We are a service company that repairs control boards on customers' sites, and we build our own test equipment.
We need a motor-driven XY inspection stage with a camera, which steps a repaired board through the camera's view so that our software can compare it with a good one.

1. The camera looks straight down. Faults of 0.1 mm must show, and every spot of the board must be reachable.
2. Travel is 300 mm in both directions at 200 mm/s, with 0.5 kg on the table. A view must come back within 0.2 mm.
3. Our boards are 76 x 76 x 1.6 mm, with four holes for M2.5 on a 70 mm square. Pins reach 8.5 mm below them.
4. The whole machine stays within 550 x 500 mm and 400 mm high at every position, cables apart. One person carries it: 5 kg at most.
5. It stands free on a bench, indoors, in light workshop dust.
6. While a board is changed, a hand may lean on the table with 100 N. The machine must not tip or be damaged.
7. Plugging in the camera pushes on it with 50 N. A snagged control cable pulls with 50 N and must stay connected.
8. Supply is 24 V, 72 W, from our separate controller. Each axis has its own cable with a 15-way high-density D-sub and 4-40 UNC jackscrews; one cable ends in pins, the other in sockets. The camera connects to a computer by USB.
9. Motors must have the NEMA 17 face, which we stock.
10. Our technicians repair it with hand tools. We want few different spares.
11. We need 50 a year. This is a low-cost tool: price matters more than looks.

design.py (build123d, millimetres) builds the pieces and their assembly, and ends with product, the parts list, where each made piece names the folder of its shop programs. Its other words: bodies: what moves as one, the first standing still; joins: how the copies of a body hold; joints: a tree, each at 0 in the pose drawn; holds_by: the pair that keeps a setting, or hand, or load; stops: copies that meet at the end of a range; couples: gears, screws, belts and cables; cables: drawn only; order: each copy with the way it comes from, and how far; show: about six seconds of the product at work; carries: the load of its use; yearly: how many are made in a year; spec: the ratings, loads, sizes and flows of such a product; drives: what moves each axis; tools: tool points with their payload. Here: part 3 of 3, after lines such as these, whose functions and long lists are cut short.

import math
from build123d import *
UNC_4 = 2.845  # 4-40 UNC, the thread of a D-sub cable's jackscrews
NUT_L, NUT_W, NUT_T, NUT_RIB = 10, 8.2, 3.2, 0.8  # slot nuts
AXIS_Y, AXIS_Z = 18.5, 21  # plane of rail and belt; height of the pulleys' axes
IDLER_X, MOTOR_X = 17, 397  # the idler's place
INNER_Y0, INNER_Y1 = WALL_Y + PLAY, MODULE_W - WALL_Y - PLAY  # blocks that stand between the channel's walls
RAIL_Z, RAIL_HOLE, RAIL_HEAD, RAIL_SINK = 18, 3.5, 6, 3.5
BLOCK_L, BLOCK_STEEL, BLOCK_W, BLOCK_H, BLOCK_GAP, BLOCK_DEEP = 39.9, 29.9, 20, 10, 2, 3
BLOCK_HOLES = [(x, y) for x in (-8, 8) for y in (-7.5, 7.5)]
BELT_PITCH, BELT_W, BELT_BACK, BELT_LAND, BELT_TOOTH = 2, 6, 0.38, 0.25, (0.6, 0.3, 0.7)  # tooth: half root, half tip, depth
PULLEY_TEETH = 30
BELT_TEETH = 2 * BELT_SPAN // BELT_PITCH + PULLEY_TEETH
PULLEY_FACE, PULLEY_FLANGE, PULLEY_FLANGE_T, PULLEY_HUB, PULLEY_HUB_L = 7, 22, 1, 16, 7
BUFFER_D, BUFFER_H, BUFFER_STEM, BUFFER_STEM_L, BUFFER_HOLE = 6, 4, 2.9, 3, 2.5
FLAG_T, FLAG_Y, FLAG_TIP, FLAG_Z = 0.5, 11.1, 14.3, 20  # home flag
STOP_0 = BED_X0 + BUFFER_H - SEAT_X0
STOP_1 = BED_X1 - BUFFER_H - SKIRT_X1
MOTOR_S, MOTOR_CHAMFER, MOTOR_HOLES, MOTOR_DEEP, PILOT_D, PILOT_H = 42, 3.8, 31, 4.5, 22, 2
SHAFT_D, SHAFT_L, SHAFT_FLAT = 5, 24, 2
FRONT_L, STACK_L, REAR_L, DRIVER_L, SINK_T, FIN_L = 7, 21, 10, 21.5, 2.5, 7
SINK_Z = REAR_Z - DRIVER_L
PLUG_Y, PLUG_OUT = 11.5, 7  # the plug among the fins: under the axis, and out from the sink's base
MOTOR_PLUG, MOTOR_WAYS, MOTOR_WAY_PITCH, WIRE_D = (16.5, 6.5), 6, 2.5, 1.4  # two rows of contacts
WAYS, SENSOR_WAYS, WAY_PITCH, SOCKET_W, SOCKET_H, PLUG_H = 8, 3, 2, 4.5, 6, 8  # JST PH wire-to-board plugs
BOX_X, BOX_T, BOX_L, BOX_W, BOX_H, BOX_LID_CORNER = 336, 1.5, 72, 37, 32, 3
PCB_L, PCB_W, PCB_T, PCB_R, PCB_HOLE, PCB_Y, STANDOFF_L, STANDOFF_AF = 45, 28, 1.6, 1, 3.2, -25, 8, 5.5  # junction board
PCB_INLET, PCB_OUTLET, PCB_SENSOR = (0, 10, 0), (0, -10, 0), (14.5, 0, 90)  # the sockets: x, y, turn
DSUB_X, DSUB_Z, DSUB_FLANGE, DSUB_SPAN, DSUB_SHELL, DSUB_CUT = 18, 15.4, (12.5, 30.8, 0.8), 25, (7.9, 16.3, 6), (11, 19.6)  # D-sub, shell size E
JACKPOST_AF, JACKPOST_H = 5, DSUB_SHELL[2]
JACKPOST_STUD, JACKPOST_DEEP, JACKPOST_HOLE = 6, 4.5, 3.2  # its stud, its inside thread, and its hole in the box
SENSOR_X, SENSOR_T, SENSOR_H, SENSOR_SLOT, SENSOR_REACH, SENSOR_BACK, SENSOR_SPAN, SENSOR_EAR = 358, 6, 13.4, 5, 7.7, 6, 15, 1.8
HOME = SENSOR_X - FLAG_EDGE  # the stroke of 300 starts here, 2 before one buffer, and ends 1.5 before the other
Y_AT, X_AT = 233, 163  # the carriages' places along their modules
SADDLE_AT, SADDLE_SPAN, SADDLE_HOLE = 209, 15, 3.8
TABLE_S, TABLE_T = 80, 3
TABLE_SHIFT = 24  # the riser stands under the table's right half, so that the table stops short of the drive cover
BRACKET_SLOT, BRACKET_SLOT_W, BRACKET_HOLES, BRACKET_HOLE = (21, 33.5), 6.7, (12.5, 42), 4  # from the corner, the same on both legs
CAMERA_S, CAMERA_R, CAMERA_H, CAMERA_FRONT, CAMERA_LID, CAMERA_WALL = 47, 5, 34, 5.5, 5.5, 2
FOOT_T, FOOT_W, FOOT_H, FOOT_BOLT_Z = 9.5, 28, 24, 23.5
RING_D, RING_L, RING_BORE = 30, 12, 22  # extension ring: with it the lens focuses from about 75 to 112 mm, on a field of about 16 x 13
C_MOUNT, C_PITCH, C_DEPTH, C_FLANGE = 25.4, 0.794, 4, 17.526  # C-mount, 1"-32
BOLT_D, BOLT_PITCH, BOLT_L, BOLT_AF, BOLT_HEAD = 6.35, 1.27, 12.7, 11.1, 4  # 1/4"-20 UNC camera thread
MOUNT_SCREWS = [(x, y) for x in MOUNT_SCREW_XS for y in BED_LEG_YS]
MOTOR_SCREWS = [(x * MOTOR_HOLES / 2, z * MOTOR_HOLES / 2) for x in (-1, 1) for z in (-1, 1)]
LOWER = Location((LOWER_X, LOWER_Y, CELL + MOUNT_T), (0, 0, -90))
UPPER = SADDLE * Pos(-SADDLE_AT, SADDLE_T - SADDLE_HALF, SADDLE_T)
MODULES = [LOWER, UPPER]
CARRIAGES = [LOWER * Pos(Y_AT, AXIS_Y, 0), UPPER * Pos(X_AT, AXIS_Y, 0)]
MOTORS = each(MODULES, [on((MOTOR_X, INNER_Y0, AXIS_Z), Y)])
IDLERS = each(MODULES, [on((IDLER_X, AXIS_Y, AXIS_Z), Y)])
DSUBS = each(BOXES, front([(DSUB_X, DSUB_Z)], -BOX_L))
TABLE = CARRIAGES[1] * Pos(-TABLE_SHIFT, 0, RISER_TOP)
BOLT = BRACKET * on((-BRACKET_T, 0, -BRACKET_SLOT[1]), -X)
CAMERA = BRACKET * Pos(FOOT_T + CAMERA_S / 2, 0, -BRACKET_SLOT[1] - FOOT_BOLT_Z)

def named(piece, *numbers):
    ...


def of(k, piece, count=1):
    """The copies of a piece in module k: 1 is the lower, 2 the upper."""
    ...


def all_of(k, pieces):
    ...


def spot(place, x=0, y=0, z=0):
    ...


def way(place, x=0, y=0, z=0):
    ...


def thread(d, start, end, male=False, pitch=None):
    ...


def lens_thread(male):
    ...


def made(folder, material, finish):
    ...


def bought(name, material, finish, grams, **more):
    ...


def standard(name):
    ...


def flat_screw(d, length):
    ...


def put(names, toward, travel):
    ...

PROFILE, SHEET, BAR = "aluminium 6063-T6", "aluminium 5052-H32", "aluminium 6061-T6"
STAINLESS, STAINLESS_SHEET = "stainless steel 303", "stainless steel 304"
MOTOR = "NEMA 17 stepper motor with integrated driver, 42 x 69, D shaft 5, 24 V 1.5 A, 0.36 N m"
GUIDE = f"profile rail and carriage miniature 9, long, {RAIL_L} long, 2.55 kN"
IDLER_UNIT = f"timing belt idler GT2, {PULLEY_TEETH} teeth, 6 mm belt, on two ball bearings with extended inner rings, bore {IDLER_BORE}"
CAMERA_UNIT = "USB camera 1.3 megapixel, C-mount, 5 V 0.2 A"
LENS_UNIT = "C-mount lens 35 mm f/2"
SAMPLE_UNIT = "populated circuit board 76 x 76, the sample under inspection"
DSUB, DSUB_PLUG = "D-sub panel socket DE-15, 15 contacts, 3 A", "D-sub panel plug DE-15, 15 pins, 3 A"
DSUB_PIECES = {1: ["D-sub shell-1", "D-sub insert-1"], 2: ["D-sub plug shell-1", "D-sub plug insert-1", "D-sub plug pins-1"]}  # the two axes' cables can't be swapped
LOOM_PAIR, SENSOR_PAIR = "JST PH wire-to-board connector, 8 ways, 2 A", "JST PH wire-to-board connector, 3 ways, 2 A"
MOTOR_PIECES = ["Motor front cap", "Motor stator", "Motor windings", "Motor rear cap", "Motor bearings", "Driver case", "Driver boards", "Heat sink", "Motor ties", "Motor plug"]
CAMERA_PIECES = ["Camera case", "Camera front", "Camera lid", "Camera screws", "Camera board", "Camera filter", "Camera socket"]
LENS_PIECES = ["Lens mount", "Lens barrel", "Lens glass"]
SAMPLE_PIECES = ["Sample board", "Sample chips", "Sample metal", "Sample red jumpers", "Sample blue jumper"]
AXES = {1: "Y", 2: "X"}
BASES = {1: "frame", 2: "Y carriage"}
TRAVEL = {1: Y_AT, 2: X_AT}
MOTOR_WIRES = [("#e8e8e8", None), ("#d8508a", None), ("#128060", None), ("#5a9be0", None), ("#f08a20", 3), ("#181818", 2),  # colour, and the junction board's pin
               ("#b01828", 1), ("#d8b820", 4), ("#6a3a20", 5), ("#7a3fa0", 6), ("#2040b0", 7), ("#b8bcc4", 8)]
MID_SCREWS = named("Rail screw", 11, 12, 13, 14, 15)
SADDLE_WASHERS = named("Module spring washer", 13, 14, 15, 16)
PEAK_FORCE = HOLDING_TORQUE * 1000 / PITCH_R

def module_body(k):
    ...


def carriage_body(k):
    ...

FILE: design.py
def module_steps(k):
    m = MODULES[k - 1]
    right, left, rear, fore, up, down = way(m, 1), way(m, -1), way(m, 0, 1), way(m, 0, -1), [0, 0, 1], [0, 0, -1]
    cover, ties, buffers = of(k, "Cover screw", 11), of(k, "Tie screw", 4), of(k, "Buffer", 2)
    nuts, washers = of(k, "Clinch nut", 6), of(k, "Module spring washer", 6)
    looms = list(zip(of(k, "Loom socket", 2), of(k, "Loom plug", 2)))
    group = lambda name, steps: {"group": f"{name} {k}", "steps": steps}
    part = lambda name: [f"@{name} {k}"]
    lower = lambda *steps: steps if k == 1 else ()
    return [
        group("motor", [{"put": all_of(k, [*MOTOR_PIECES, "Motor rotor"])}, put(of(k, "Pulley"), rear, 25), put(of(k, "Set screw", 2)[:1], right, 10), put(of(k, "Set screw", 2)[1:], down, 10)]),
        group("idler", [{"put": all_of(k, ["Idler", "Idler hub"])}, put(of(k, "Idler axle"), fore, 25)]),
        group("fork", [{"put": of(k, "Idler fork")}, put(buffers[:1], right, 6), put(part("idler"), right, 30), put(of(k, "Tension screw", 2), left, 20)]),
        *lower(group("riser", [{"put": ["Riser-1"]}, put(["Dowel-1"], up, 8)])),
        group("slide", [  # it is open on all sides: the belt is laid round the pulleys by hand, and into the bed from below
            {"put": of(k, "Rail bed")}, put(all_of(k, ["Rail", "Ball block"]), up, 20), put(of(k, "Rail screw", 5), up, 20),
            *lower({**put(MID_SCREWS, up, 20), "aside": {"Ball block-1": [60 * v for v in right]}}),
            put(of(k, "Drive housing"), right, 15), put(ties[2:], right, 65), put(buffers[1:], left, 6), put(part("motor"), fore, 30), put(of(k, "Motor screw", 4), rear, 40),
            put(part("fork"), left, 10), put(ties[:2], left, 40),
            put(of(k, "Flag"), up, 15), put(of(k, "Belt seat"), up, 15),
            {"put": of(k, "Belt"), "in_place": "threaded"}, put(part("riser") if k == 1 else of(k, "Riser"), up, 10), put(of(k, "Riser screw", 4), up, 15),
            put(of(k, "Lock screw", 2), up, 12)]),  # once the belt is tensioned
        group("board", [{"put": of(k, "Junction board")}, *[put(list(pair), right, 10) for pair in looms], put(all_of(k, ["Sensor socket", "Sensor plug"]), right, 10)]),
        group("box", [{"put": of(k, "Connector box")}, put(of(k, "Standoff", 4), right, 40), put(washers[2:], left, 5), put(of(k, "Wall screw", 4), left, 10),
                      put(part("board"), right, 35), put(of(k, "Standoff screw", 4), right, 30),
                      put(DSUB_PIECES[k], fore, 10), put(of(k, "Nut plate"), right, 25), put(of(k, "D-sub jackpost", 2), fore, 15)]),
        group("module", [
            {"put": of(k, "Channel")}, put(nuts[:4], rear, 5), put(nuts[4:], fore, 5),
            put(part("slide"), up, 45), put(of(k, "Floor screw", 12), down, 10),
            put(of(k, "Front cover"), fore, 40), put(cover[:2], fore, 8), put(cover[2:4], up, 8),
            put(of(k, "Back cover"), rear, 15), put(cover[4:7], rear, 8), put(cover[7:8], up, 8),
            put(of(k, "Drive cover"), up, 45), put(cover[8:10], up, 8), put(cover[10:], right, 8),
            put(of(k, "Home sensor"), fore, 12), put(of(k, "Sensor screw", 2), fore, 8),
            put(part("box"), fore, 75), put(washers[:2], fore, 5), put(of(k, "Box screw", 2), fore, 10), put(of(k, "Lead plug"), down, 15),
            *lower(put(["Mount plate-1"], down, 10), put(of(1, "Mount screw", len(MOUNT_SCREWS)), down, 12))]),
    ]


def wires(k):
    """The looms of module k, as points and headings in the stage."""
    m, body, out = MODULES[k - 1], BASES[k], []
    plug_x, plug_y = BOX_X + BOX_T + STANDOFF_L + PCB_T + PLUG_H, INNER_Y0 + SINK_Z - SINK_T - PLUG_OUT
    wire = lambda d, colour, points: out.append({"d": d, "finish": f"{colour} plastic", "through": [[body, spot(m, *p), way(m, *h)] for p, h in points]})
    contact = lambda column, row: (BOX_X + DSUB_X + 2 * column, 6 - BOX_L, DSUB_Z + 2.3 * row)
    for n, (colour, pin) in enumerate(MOTOR_WIRES):
        row, column = divmod(n, MOTOR_WAYS)
        across, high, z = (column - (MOTOR_WAYS - 1) / 2) * MOTOR_WAY_PITCH, AXIS_Z - PLUG_Y + (0.5 - row) * MOTOR_WAY_PITCH, 21 - 1.7 * n
        loop = [((MOTOR_X + across, plug_y, high), (0, -1, 0)), ((MOTOR_X - 11 + across / 3, plug_y - 6 - 0.7 * column, (high + z) / 2), (-1, 0, (z - high) / 20)), ((BOX_X + BOX_W + 1, plug_y - 1.5, z), (-1, 1.2, 0))]
        if pin is None:
            end = contact(1, 2 - n)
            wire(WIRE_D, colour, [*loop, ((end[0] + 7, end[1] + 9, end[2]), (-1, 0, 0)), (end, (0, -1, 0))])
            continue
        at = PCB_Y + (pin - (WAYS + 1) / 2) * WAY_PITCH
        wire(WIRE_D, colour, [*loop, ((plug_x + 12, -52, z), (0, 1, 0)), ((plug_x + 8 + 0.6 * pin, at - 8, 0.4 * z + 3), (0, 1, 0)), ((plug_x, at, BOX_H / 2 + PCB_OUTLET[1]), (-1, 0, 0))])
        side, level = (pin - 1) % 2, (pin - 1) // 2
        wire(WIRE_D, colour, [(contact(-side, 1.5 - level), (0, 1, 0)), ((plug_x + 6 - 2 * side, -46, 27 - 1.6 * level), (0.2, 1, 0.1)),
                              ((plug_x + 6.5 + 0.6 * pin, at - 7, BOX_H / 2 + PCB_INLET[1]), (0, 1, 0)), ((plug_x, at, BOX_H / 2 + PCB_INLET[1]), (-1, 0, 0))])
    lead_y, lead_z = -SENSOR_BACK / 2, FLAG_Z - SENSOR_H / 2 - PLUG_H
    for n, colour in enumerate(["#6b3a1e", "#181818", "#2040b0"]):  # the sensor's lead has a plug at each end, and a loop that lets it be drawn out below the box
        step = (n - 1) * WAY_PITCH
        wire(0.8, colour, [((SENSOR_X + step, lead_y, lead_z), (0, 0, -1)), ((SENSOR_X + step, lead_y - 4, lead_z - 3.5), (0, -1, 0)), ((SENSOR_X + 6.5 + step, lead_y - 10, lead_z + 3.5), (0.3, 0, 1)),
                           ((plug_x + 4, PCB_Y + PCB_SENSOR[0], BOX_H / 2 + step), (-1, 0, 0)), ((plug_x, PCB_Y + PCB_SENSOR[0], BOX_H / 2 + step), (-1, 0, 0))])
    return out


product = {
    "name": "XY inspection stage with camera",
    "yearly": 50,
    "pieces": {
        "Base beam": made("base_beam", PROFILE, "aluminium"),
        "Cross beam": made("cross_beam", PROFILE, "aluminium"),
        "Post": made("post", PROFILE, "aluminium"),
        "Arm": made("arm", PROFILE, "aluminium"),
        "End beam": made("end_beam", PROFILE, "aluminium"),
        "Mount plate": made("mount_plate", STAINLESS_SHEET, "stainless steel"),
        "Channel": made("channel", SHEET, "black anodised"),
        "Rail bed": made("rail_bed", BAR, "black anodised"),
        "Flag": made("flag", STAINLESS_SHEET, "stainless steel"),
        "Belt seat": made("belt_seat", BAR, "black anodised"),
        "Riser": made("riser", BAR, "black anodised"),
        "Drive housing": made("drive_housing", BAR, "black anodised"),
        "Idler fork": made("idler_fork", BAR, "black anodised"),
        "Idler axle": made("idler_axle", STAINLESS, "stainless steel"),
        "Front cover": made("front_cover", SHEET, "aluminium"),
        "Back cover": made("back_cover", SHEET, "aluminium"),
        "Drive cover": made("drive_cover", SHEET, "aluminium"),
        "Connector box": made("connector_box", STAINLESS_SHEET, "stainless steel"),
        "Nut plate": made("nut_plate", STAINLESS_SHEET, "stainless steel"),
        "Junction board": made("junction_board", "FR4", "green plastic"),
        "Saddle": made("saddle", STAINLESS_SHEET, "stainless steel"),
        "Shim": made("shim", STAINLESS_SHEET, "stainless steel"),
        "Table": made("table", BAR, "aluminium"),
        "Board post": made("board_post", STAINLESS, "stainless steel"),
        "Camera bracket": made("camera_bracket", STAINLESS_SHEET, "stainless steel"),
        "Gusset": bought("die-cast corner bracket 30 x 30 x 20 for profile 20", "aluminium A380", "#8c8c90 paint", 16),
        "Wide gusset": bought("die-cast corner bracket 30 x 30 x 40 for profile 20", "aluminium A380", "#8c8c90 paint", 29),
        "Slot nut": bought("slide-in T-slot nut for profile 20, slot 6, M5", "mild steel", "zinc steel", 1.8, threads=[thread(5, (0, 0, NUT_RIB), (0, 0, -NUT_T))]),
        "Rail": bought(GUIDE, "bearing steel", "ground steel", 131),
        "Ball block": bought(GUIDE, "bearing steel", "ground steel", 26, threads=[thread(3, (x, y, BLOCK_H), (x, y, BLOCK_H - BLOCK_DEEP)) for x, y in BLOCK_HOLES]),
        "Belt": bought(f"timing belt round-tooth 2 mm, 6 wide, open, {BELT_TEETH * BELT_PITCH} long", "rubber", "black rubber", 6, flexible=True),
        "Pulley": bought("timing pulley GT2, 30 teeth, 6 mm belt, bore 5", "aluminium 6061", "aluminium", 9,
                         threads=[thread(3, (SHAFT_D / 2, 0, PULLEY_HUB_L / 2), (PULLEY_HUB / 2, 0, PULLEY_HUB_L / 2)), thread(3, (0, SHAFT_D / 2, PULLEY_HUB_L / 2), (0, PULLEY_HUB / 2, PULLEY_HUB_L / 2))]),
        "Motor front cap": bought(MOTOR, "die-cast aluminium", "#1c1c1e paint", 24, threads=[thread(3, (x, y, 0), (x, y, -MOTOR_DEEP)) for x, y in MOTOR_SCREWS]),
        "Motor stator": bought(MOTOR, "laminated steel", "#2a2a2c paint", 127),
        "Motor windings": bought(MOTOR, "copper", "copper", 28),
        "Motor rear cap": bought(MOTOR, "die-cast aluminium", "#1c1c1e paint", 35),
        "Motor bearings": bought(MOTOR, "bearing steel", "ground steel", 10),
        "Motor rotor": bought(MOTOR, "steel", "ground steel", 80),
        "Driver case": bought(MOTOR, "die-cast aluminium", "#1c1c1e paint", 22),
        "Driver boards": bought(MOTOR, "FR4", "green plastic", 14),
        "Heat sink": bought(MOTOR, "aluminium 6063", "#141416 paint", 22),
        "Motor ties": bought(MOTOR, "steel", "blackened steel", 12),
        "Motor plug": bought(MOTOR, "PA6", "white plastic", 1),
        "Idler": bought(IDLER_UNIT, "aluminium 6061", "aluminium", 6),
        "Idler hub": bought(IDLER_UNIT, "bearing steel", "ground steel", 2.3),
        "Buffer": bought(f"push-in rubber buffer {BUFFER_D} x {BUFFER_H}, stem {BUFFER_STEM} for a hole of {BUFFER_HOLE}", "rubber", "black rubber", 0.16),
        "Home sensor": bought("slotted photo sensor, 5 mm slot, 5 to 24 V 15 mA, NPN, with a keyed socket of 3 ways", "PBT", "black plastic", 2),
        "Lead plug": bought("JST PH crimp housing, 3 ways, 2 A", "PA6", "white plastic", 0.2),
        "Standoff": bought("hexagon standoff M3 x 8, female-female, 5.5 across flats, brass", "brass", "brass", 1.4, threads=[thread(3, (0, 0, z), (0, 0, STANDOFF_L / 2)) for z in (0, STANDOFF_L)]),
        "Loom socket": bought(LOOM_PAIR, "PA6", "white plastic", 0.4),
        "Loom plug": bought(LOOM_PAIR, "PA6", "white plastic", 0.4),
        "Sensor socket": bought(SENSOR_PAIR, "PA6", "white plastic", 0.2),
        "Sensor plug": bought(SENSOR_PAIR, "PA6", "white plastic", 0.2),
        "D-sub shell": bought(DSUB, "steel", "nickel", 5),
        "D-sub insert": bought(DSUB, "PBT", "white plastic", 3),
        "D-sub plug shell": bought(DSUB_PLUG, "steel", "nickel", 5),
        "D-sub plug insert": bought(DSUB_PLUG, "PBT", "black plastic", 1.5),
        "D-sub plug pins": bought(DSUB_PLUG, "brass", "brass", 0.5),
        # The jackposts go in at 0.5 N m with threadlocker, so that they stay when the cable's jackscrews are undone
        "D-sub jackpost": bought(f"D-sub jackpost (female screwlock) 4-40 UNC, hexagon {JACKPOST_AF} across flats x {JACKPOST_H}, stud {JACKPOST_STUD}", "steel", "nickel", 1.1,
                                 threads=[thread(UNC_4, (0, 0, 0), (0, 0, -JACKPOST_STUD), True), thread(UNC_4, (0, 0, JACKPOST_H), (0, 0, JACKPOST_H - JACKPOST_DEEP))]),
        "Sample board": bought(SAMPLE_UNIT, "FR4", "#1f8a48 plastic", 17, prop=True),
        "Sample chips": bought(SAMPLE_UNIT, "epoxy", "#222224 plastic", 7, prop=True),
        "Sample metal": bought(SAMPLE_UNIT, "brass", "nickel", 9, prop=True),
        "Sample red jumpers": bought(SAMPLE_UNIT, "PBT", "#c02828 plastic", 0.4, prop=True),
        "Sample blue jumper": bought(SAMPLE_UNIT, "PBT", "#2838a0 plastic", 0.1, prop=True),
        "Camera case": bought(CAMERA_UNIT, "aluminium", "#121214 paint", 38, threads=[thread(BOLT_D, (-CAMERA_S / 2 - FOOT_T, 0, FOOT_BOLT_Z), (-CAMERA_S / 2, 0, FOOT_BOLT_Z), pitch=BOLT_PITCH)]),
        "Camera front": bought(CAMERA_UNIT, "aluminium", "#121214 paint", 25, threads=[thread(C_MOUNT, (0, 0, 0), (0, 0, C_DEPTH + 0.5), pitch=C_PITCH)]),
        "Camera lid": bought(CAMERA_UNIT, "aluminium", "#1c1e20 paint", 13),
        "Camera screws": bought(CAMERA_UNIT, "steel", "blackened steel", 0.4),
        "Camera board": bought(CAMERA_UNIT, "FR4", "green plastic", 8),
        "Camera filter": bought(CAMERA_UNIT, "glass", "clear", 0.8),
        "Camera socket": bought(CAMERA_UNIT, "brass", "nickel", 4),
        "Extension ring": bought(f"C-mount extension ring, {RING_L} long", "aluminium", "#121214 paint", 10,
                                 threads=[thread(C_MOUNT, (0, 0, 0), (0, 0, C_DEPTH), True, C_PITCH), thread(C_MOUNT, (0, 0, -RING_L), (0, 0, C_DEPTH + 1 - RING_L), pitch=C_PITCH)]),
        "Lens mount": bought(LENS_UNIT, "aluminium", "aluminium", 8, threads=[thread(C_MOUNT, (0, 0, 0), (0, 0, C_DEPTH), True, C_PITCH), lens_thread(True)]),
        "Lens barrel": bought(LENS_UNIT, "aluminium", "#121214 paint", 31, threads=[lens_thread(False)]),
        "Lens glass": bought(LENS_UNIT, "glass", "clear", 12),
        "Camera bolt": bought("hexagon bolt 1/4-20 UNC x 1/2", "steel", "zinc steel", 6.4, threads=[thread(BOLT_D, (0, 0, 0), (0, 0, -BOLT_L), True, BOLT_PITCH)]),
        "Camera washer": bought("plain washer 1/4, 6.6 x 12.5 x 1.2", "steel", "zinc steel", 0.8),
        "Camera spring washer": bought("spring lock washer 1/4, 6.6 x 11.8 x 1.6", "spring steel", "zinc steel", 0.9),
        "Frame spring washer": bought("spring lock washer M5, DIN 127 B, 5.1 x 9.2 x 1.2", "spring steel", "stainless steel", 0.36),
        "Module spring washer": bought("spring lock washer M3, DIN 127 B, 3.1 x 6.2 x 0.8", "spring steel", "stainless steel", 0.11),
        "Frame washer": standard("ISO7089 M5"),
        "Clinch nut": {"bought": "CLINCH M3", "finish": "blackened steel"},
        "Sample washer": standard("ISO7089 M2.5"),
        "Gusset screw": standard("ISO4762 M5x10"),
        "Mount bolt": standard("ISO4762 M5x10"),
        "Bracket screw": standard("ISO4762 M5x10"),
        "Floor screw": standard("ISO7380 M3x8"),
        "Rail screw": standard("ISO7045 M3x8"),
        "Tie screw": standard("ISO4762 M3x20"),
        "Tension screw": standard("ISO4762 M3x16"),
        "Lock screw": standard("ISO4026 M3x5"),
        "Dowel": standard("ISO2338 3x6"),
        "Squaring screw": standard("ISO7380 M3x6"),
        "Riser screw": standard("ISO7380 M3x8"),  # 2.5 of thread in steel: the ball block's holes are only 3 deep
        "Motor screw": standard("ISO4762 M3x8"),
        "Set screw": standard("ISO4026 M3x5"),
        "Sensor screw": standard("ISO7045 M2x5"),
        "Box screw": standard("ISO7045 M3x8"),
        "Wall screw": standard("ISO7045 M3x6"),
        "Standoff screw": standard("ISO7045 M3x5"),
        "Saddle screw": standard("ISO7045 M3x10"),
        "Sample screw": standard("ISO7045 M2.5x6"),
        "Mount screw": flat_screw(3, 10),
        "Carriage screw": flat_screw(3, 6),
        "Cover screw": flat_screw(2, 4),
        "Post screw": flat_screw(2.5, 6),
    },
    "bodies": {
        "frame": ["Base beam-1"],
        "Y carriage": carriage_body(1) + ["Dowel-1", "Saddle-1", "Shim-1", *of(1, "Squaring screw", 3), *of(1, "Saddle screw", 4), *SADDLE_WASHERS] + module_body(2),
        "X carriage": carriage_body(2) + of(1, "Carriage screw", 3) + all_of(1, ["Table", *SAMPLE_PIECES]) + [c for piece in ("Board post", "Post screw", "Sample washer", "Sample screw") for c in of(1, piece, 4)],
        **{f"{axis} rotor": all_of(k, ["Motor rotor", "Pulley"]) + of(k, "Set screw", 2) for k, axis in AXES.items()},
        **{f"{axis} idler": of(k, "Idler") for k, axis in AXES.items()},
        "camera": all_of(1, [*CAMERA_PIECES, "Extension ring", *LENS_PIECES, "Camera bolt", "Camera washer", "Camera spring washer"]),
    },
    "joins": [join for k in AXES for join in [
        [of(k, "Buffer", 2)[0], f"Idler fork-{k}", "press"], [of(k, "Buffer", 2)[1], f"Drive housing-{k}", "press"],
        *[[nut, f"Channel-{k}", "press"] for nut in of(k, "Clinch nut", 6)],
        [f"Lead plug-{k}", f"Home sensor-{k}", "press"],  # it holds by its friction lock
        *[[socket, f"Junction board-{k}", "solder"] for socket in of(k, "Loom socket", 2) + of(k, "Sensor socket")]]]
    + [["Dowel-1", "Riser-1", "press"], ["D-sub plug pins-1", "D-sub plug insert-1", "press"], ["D-sub plug insert-1", "D-sub plug shell-1", "crimp"]]
    + [["Sample blue jumper-1", "Sample board-1", "solder"]],
    "joints": [joint for k, axis in AXES.items() for joint in [
        {"name": axis, "type": "slide", "on": BASES[k], "moves": f"{axis} carriage", "at": spot(CARRIAGES[k - 1], z=RAIL_Z + BLOCK_H), "axis": way(MODULES[k - 1], 1), "range": [STOP_0 - TRAVEL[k], STOP_1 - TRAVEL[k]]},
        {"name": f"{axis} motor", "type": "hinge", "on": BASES[k], "moves": f"{axis} rotor", "at": spot(MOTORS[k - 1]), "axis": way(MODULES[k - 1], 0, 1)},
        {"name": f"{axis} idler", "type": "hinge", "on": BASES[k], "moves": f"{axis} idler", "at": spot(IDLERS[k - 1]), "axis": way(MODULES[k - 1], 0, 1)}]] + [
        {"name": "camera height", "type": "slide", "on": "frame", "moves": "camera", "at": spot(BOLT), "axis": [0, 0, 1], "range": [0, BRACKET_SLOT[1] - BRACKET_SLOT[0]], "holds_by": ["Camera washer-1", "Camera bracket-1"]}],
    "stops": [{"joint": axis, "at": at - TRAVEL[k], "between": [f"Belt seat-{k}", buffer]} for k, axis in AXES.items() for at, buffer in zip((STOP_0, STOP_1), of(k, "Buffer", 2))]
    + [{"joint": "camera height", "at": at, "between": ["Camera bolt-1", "Camera bracket-1"]} for at in (0, BRACKET_SLOT[1] - BRACKET_SLOT[0])],
    # Each carriage is clamped to its belt's straight run and is no wheel: 30 teeth of 2 mm give 60 mm a turn. The idler has as many teeth as the pulley, and turns as fast
    "couples": [couple for k, axis in AXES.items() for couple in [
        {"follows": f"{axis} motor", "drive": axis, "ratio": 360 / (PULLEY_TEETH * BELT_PITCH), "between": [f"Pulley-{k}", f"Belt seat-{k}"], "belt": f"Belt-{k}"},
        {"follows": f"{axis} idler", "drive": f"{axis} motor", "between": [f"Idler-{k}", f"Pulley-{k}"], "belt": f"Belt-{k}"}]],
    # The peak is the motor's holding torque at the pulley, which it has only at a standstill; half of it is taken for 200 mm/s. The speed and the motor's rating are estimates
    "drives": [{"joint": axis, "by": all_of(k, ["Motor stator", "Motor rotor"]), "rated": round(PEAK_FORCE / 2), "peak": int(PEAK_FORCE), "speed": 200, "brake": False} for k, axis in AXES.items()],
    "tools": [{"on": "Table-1", "at": spot(TABLE, z=TABLE_T), "payload_kg": 0.5}],
    # Supply: 24 V, 3 A from the controller, which stands apart; its stop switch cuts the 24 V of both axes. Each driver is set to 1.4 A, which comes through its module's own D-sub.
    # The controller, the two D-sub cables and the USB cable are left out; the upper module's cable needs a free loop for 300 mm of travel
    # Each D-sub cable is screwed home by its two 4-40 UNC jackscrews, so that its pull goes through the jackposts and the nut plate into the box.
    # D-sub to junction board, eight wires: 24 V, ground, step, direction, enable, alarm, signal ground, home. The board fuses the 24 V and guards its polarity.
    # Junction board to the driver on the motor's back, eight wires, the same lines; four more, its serial port for setting up, go straight to the D-sub.
    # The driver feeds both phases and reads the encoder chip inside the motor; there is no brake.
    # Home sensor, a lead of three wires to the junction board: 24 V 15 mA, output, ground. Camera: 5 V 0.2 A from the computer, through its own USB socket.
    "cables": wires(1) + wires(2),
    "order": [
        *module_steps(1), *module_steps(2),
        {"group": "post", "steps": [{"put": ["Post-1"]}, put(named("Slot nut", 3, 4), [0, 0, -1], 30), put(["Slot nut-6"], [0, 0, 1], 50)]},
        {"group": "front cross beam", "steps": [{"put": ["Cross beam-1"]}, put(["Slot nut-8"], [0, 1, 0], 30)]},
        {"group": "rear cross beam", "steps": [{"put": ["Cross beam-2"]}, put(["Slot nut-10"], [0, -1, 0], 30)]},
        {"group": "left end beam", "steps": [{"put": ["End beam-1"]}, put(["Slot nut-18"], [0, -1, 0], 175), put(["Slot nut-20"], [0, 1, 0], 175)]},
        {"group": "right end beam", "steps": [{"put": ["End beam-2"]}, put(["Slot nut-22"], [0, -1, 0], 175), put(["Slot nut-24"], [0, 1, 0], 175)]},
        {"group": "arm", "steps": [{"put": ["Arm-1"]}, put(["Slot nut-5"], [-1, 0, 0], 30), put(named("Slot nut", 15, 16), [1, 0, 0], 35), put(["Camera bracket-1"], [0, 0, -1], 10),
                                   put(named("Frame washer", 5, 6), [0, 0, -1], 10), put(named("Frame spring washer", 5, 6), [0, 0, -1], 10), put(named("Bracket screw", 1, 2), [0, 0, -1], 12)]},
        {"group": "table", "steps": [{"put": ["Table-1"]}, put(of(1, "Board post", 4), [0, 0, 1], 10), put(of(1, "Post screw", 4), [0, 0, -1], 10)]},
        {"group": "camera", "steps": [{"put": all_of(1, CAMERA_PIECES)}, put(["Extension ring-1"], [0, 0, -1], 10), put(all_of(1, LENS_PIECES), [0, 0, -1], 10)]},
        {"put": ["Base beam-1"]},
        put(named("Slot nut", 1, 2, 17, 19), [-1, 0, 0], 50), put(named("Slot nut", 7, 9, 11, 12, 13, 14, 21, 23), [1, 0, 0], 250),
        put(["@front cross beam"], [0, -1, 0], 20), put(["@rear cross beam"], [0, 1, 0], 20),
        put(["@left end beam"], [-1, 0, 0], 20), put(["@right end beam"], [1, 0, 0], 20), put(named("Gusset", 2, 3, 4, 5, 6, 7), [0, 0, 1], 25),
        put(named("Gusset screw", 7, 11, 15), [0, -1, 0], 30), put(named("Gusset screw", 9, 13, 17), [0, 1, 0], 30),
        put(named("Gusset screw", 8, 10, 16, 18), [-1, 0, 0], 30), put(named("Gusset screw", 12, 14), [1, 0, 0], 30),
        put(["@post"], [0, 0, 1], 20), put(["Wide gusset-1"], [1, 0, 1], 20), put(named("Gusset screw", 1, 2), [0, 0, 1], 30), put(named("Gusset screw", 3, 4), [1, 0, 0], 30),
        put(["@module 1"], [0, 0, 1], 30), put(of(1, "Frame washer", 4), [0, 0, 1], 10), put(of(1, "Frame spring washer", 4), [0, 0, 1], 10), put(of(1, "Mount bolt", 4), [0, 0, 1], 15),
        put(["Saddle-1"], [0, 0, 1], 10), put(of(1, "Squaring screw", 3), [0, 0, 1], 40),  # only nipped, until X is set square
        put(["@module 2"], [0, 0, 1], 40), put(SADDLE_WASHERS[:2], [0, -1, 0], 5), put(named("Saddle screw", 1, 2), [0, -1, 0], 12),
        put(["Shim-1"], [0, 0, 1], 25), put(SADDLE_WASHERS[2:], [0, 1, 0], 5), put(named("Saddle screw", 3, 4), [0, 1, 0], 12),
        put(["@table"], [0, 0, 1], 10), put(of(1, "Carriage screw", 3), [0, 0, 1], 15),
        put(all_of(1, SAMPLE_PIECES), [0, 0, 1], 15), put(of(1, "Sample washer", 4), [0, 0, 1], 15), put(of(1, "Sample screw", 4), [0, 0, 1], 15),
        put(["@arm"], [1, 0, 0], 20), put(["Gusset-1"], [1, 0, -1], 20), put(["Gusset screw-5"], [0, 0, -1], 30), put(["Gusset screw-6"], [1, 0, 0], 30),
        put(["@camera"], [1, 0, 0], 20), put(["Camera washer-1"], [-1, 0, 0], 10), put(["Camera spring washer-1"], [-1, 0, 0], 10), put(["Camera bolt-1"], [-1, 0, 0], 18),
    ],
    "show": [
        {"move": {"X": HOME + 0.5 - X_AT, "Y": HOME + 0.5 - Y_AT}, "seconds": 1.2},
        {"move": {"X": -12, "Y": -25}, "seconds": 1.2},
        {"move": {"X": 46}, "seconds": 0.5}, {"move": {"Y": -13}, "seconds": 0.3},
        {"move": {"X": -12}, "seconds": 0.5}, {"move": {"Y": -1}, "seconds": 0.3},
        {"move": {"X": 46}, "seconds": 0.5},
        {"move": {"X": SADDLE_AT + TABLE_SHIFT - X_AT, "Y": 95}, "seconds": 0.8},
        {"move": {"X": 0, "Y": 0}, "seconds": 0.8},
    ],
    "carries": [{"on": ["Table-1"], "newtons": 5}],
    "spec": {"grams": 4450, "volts": 24, "watts": 72, "mates": [["Drive housing-1", "NEMA 17"]],
             "loads": [{"on": "Table-1", "newtons": 100, "way": [0, 0, -1], "at": spot(TABLE, z=TABLE_T)},  # a hand that leans on the table, presses the camera, or pushes a plug home
                       {"on": "Camera lid-1", "newtons": 50, "way": [0, 0, -1], "at": spot(CAMERA, z=CAMERA_H)},
                       {"on": "D-sub shell-1", "newtons": 50, "way": way(LOWER, 0, 1), "at": spot(DSUBS[0])},
                       {"on": "D-sub jackpost-4", "newtons": 50, "way": way(UPPER, 0, -1), "at": spot(DSUBS[1], y=DSUB_SPAN / 2, z=DSUB_FLANGE[2] + JACKPOST_H)}]},  # a tug on the locked cable
}
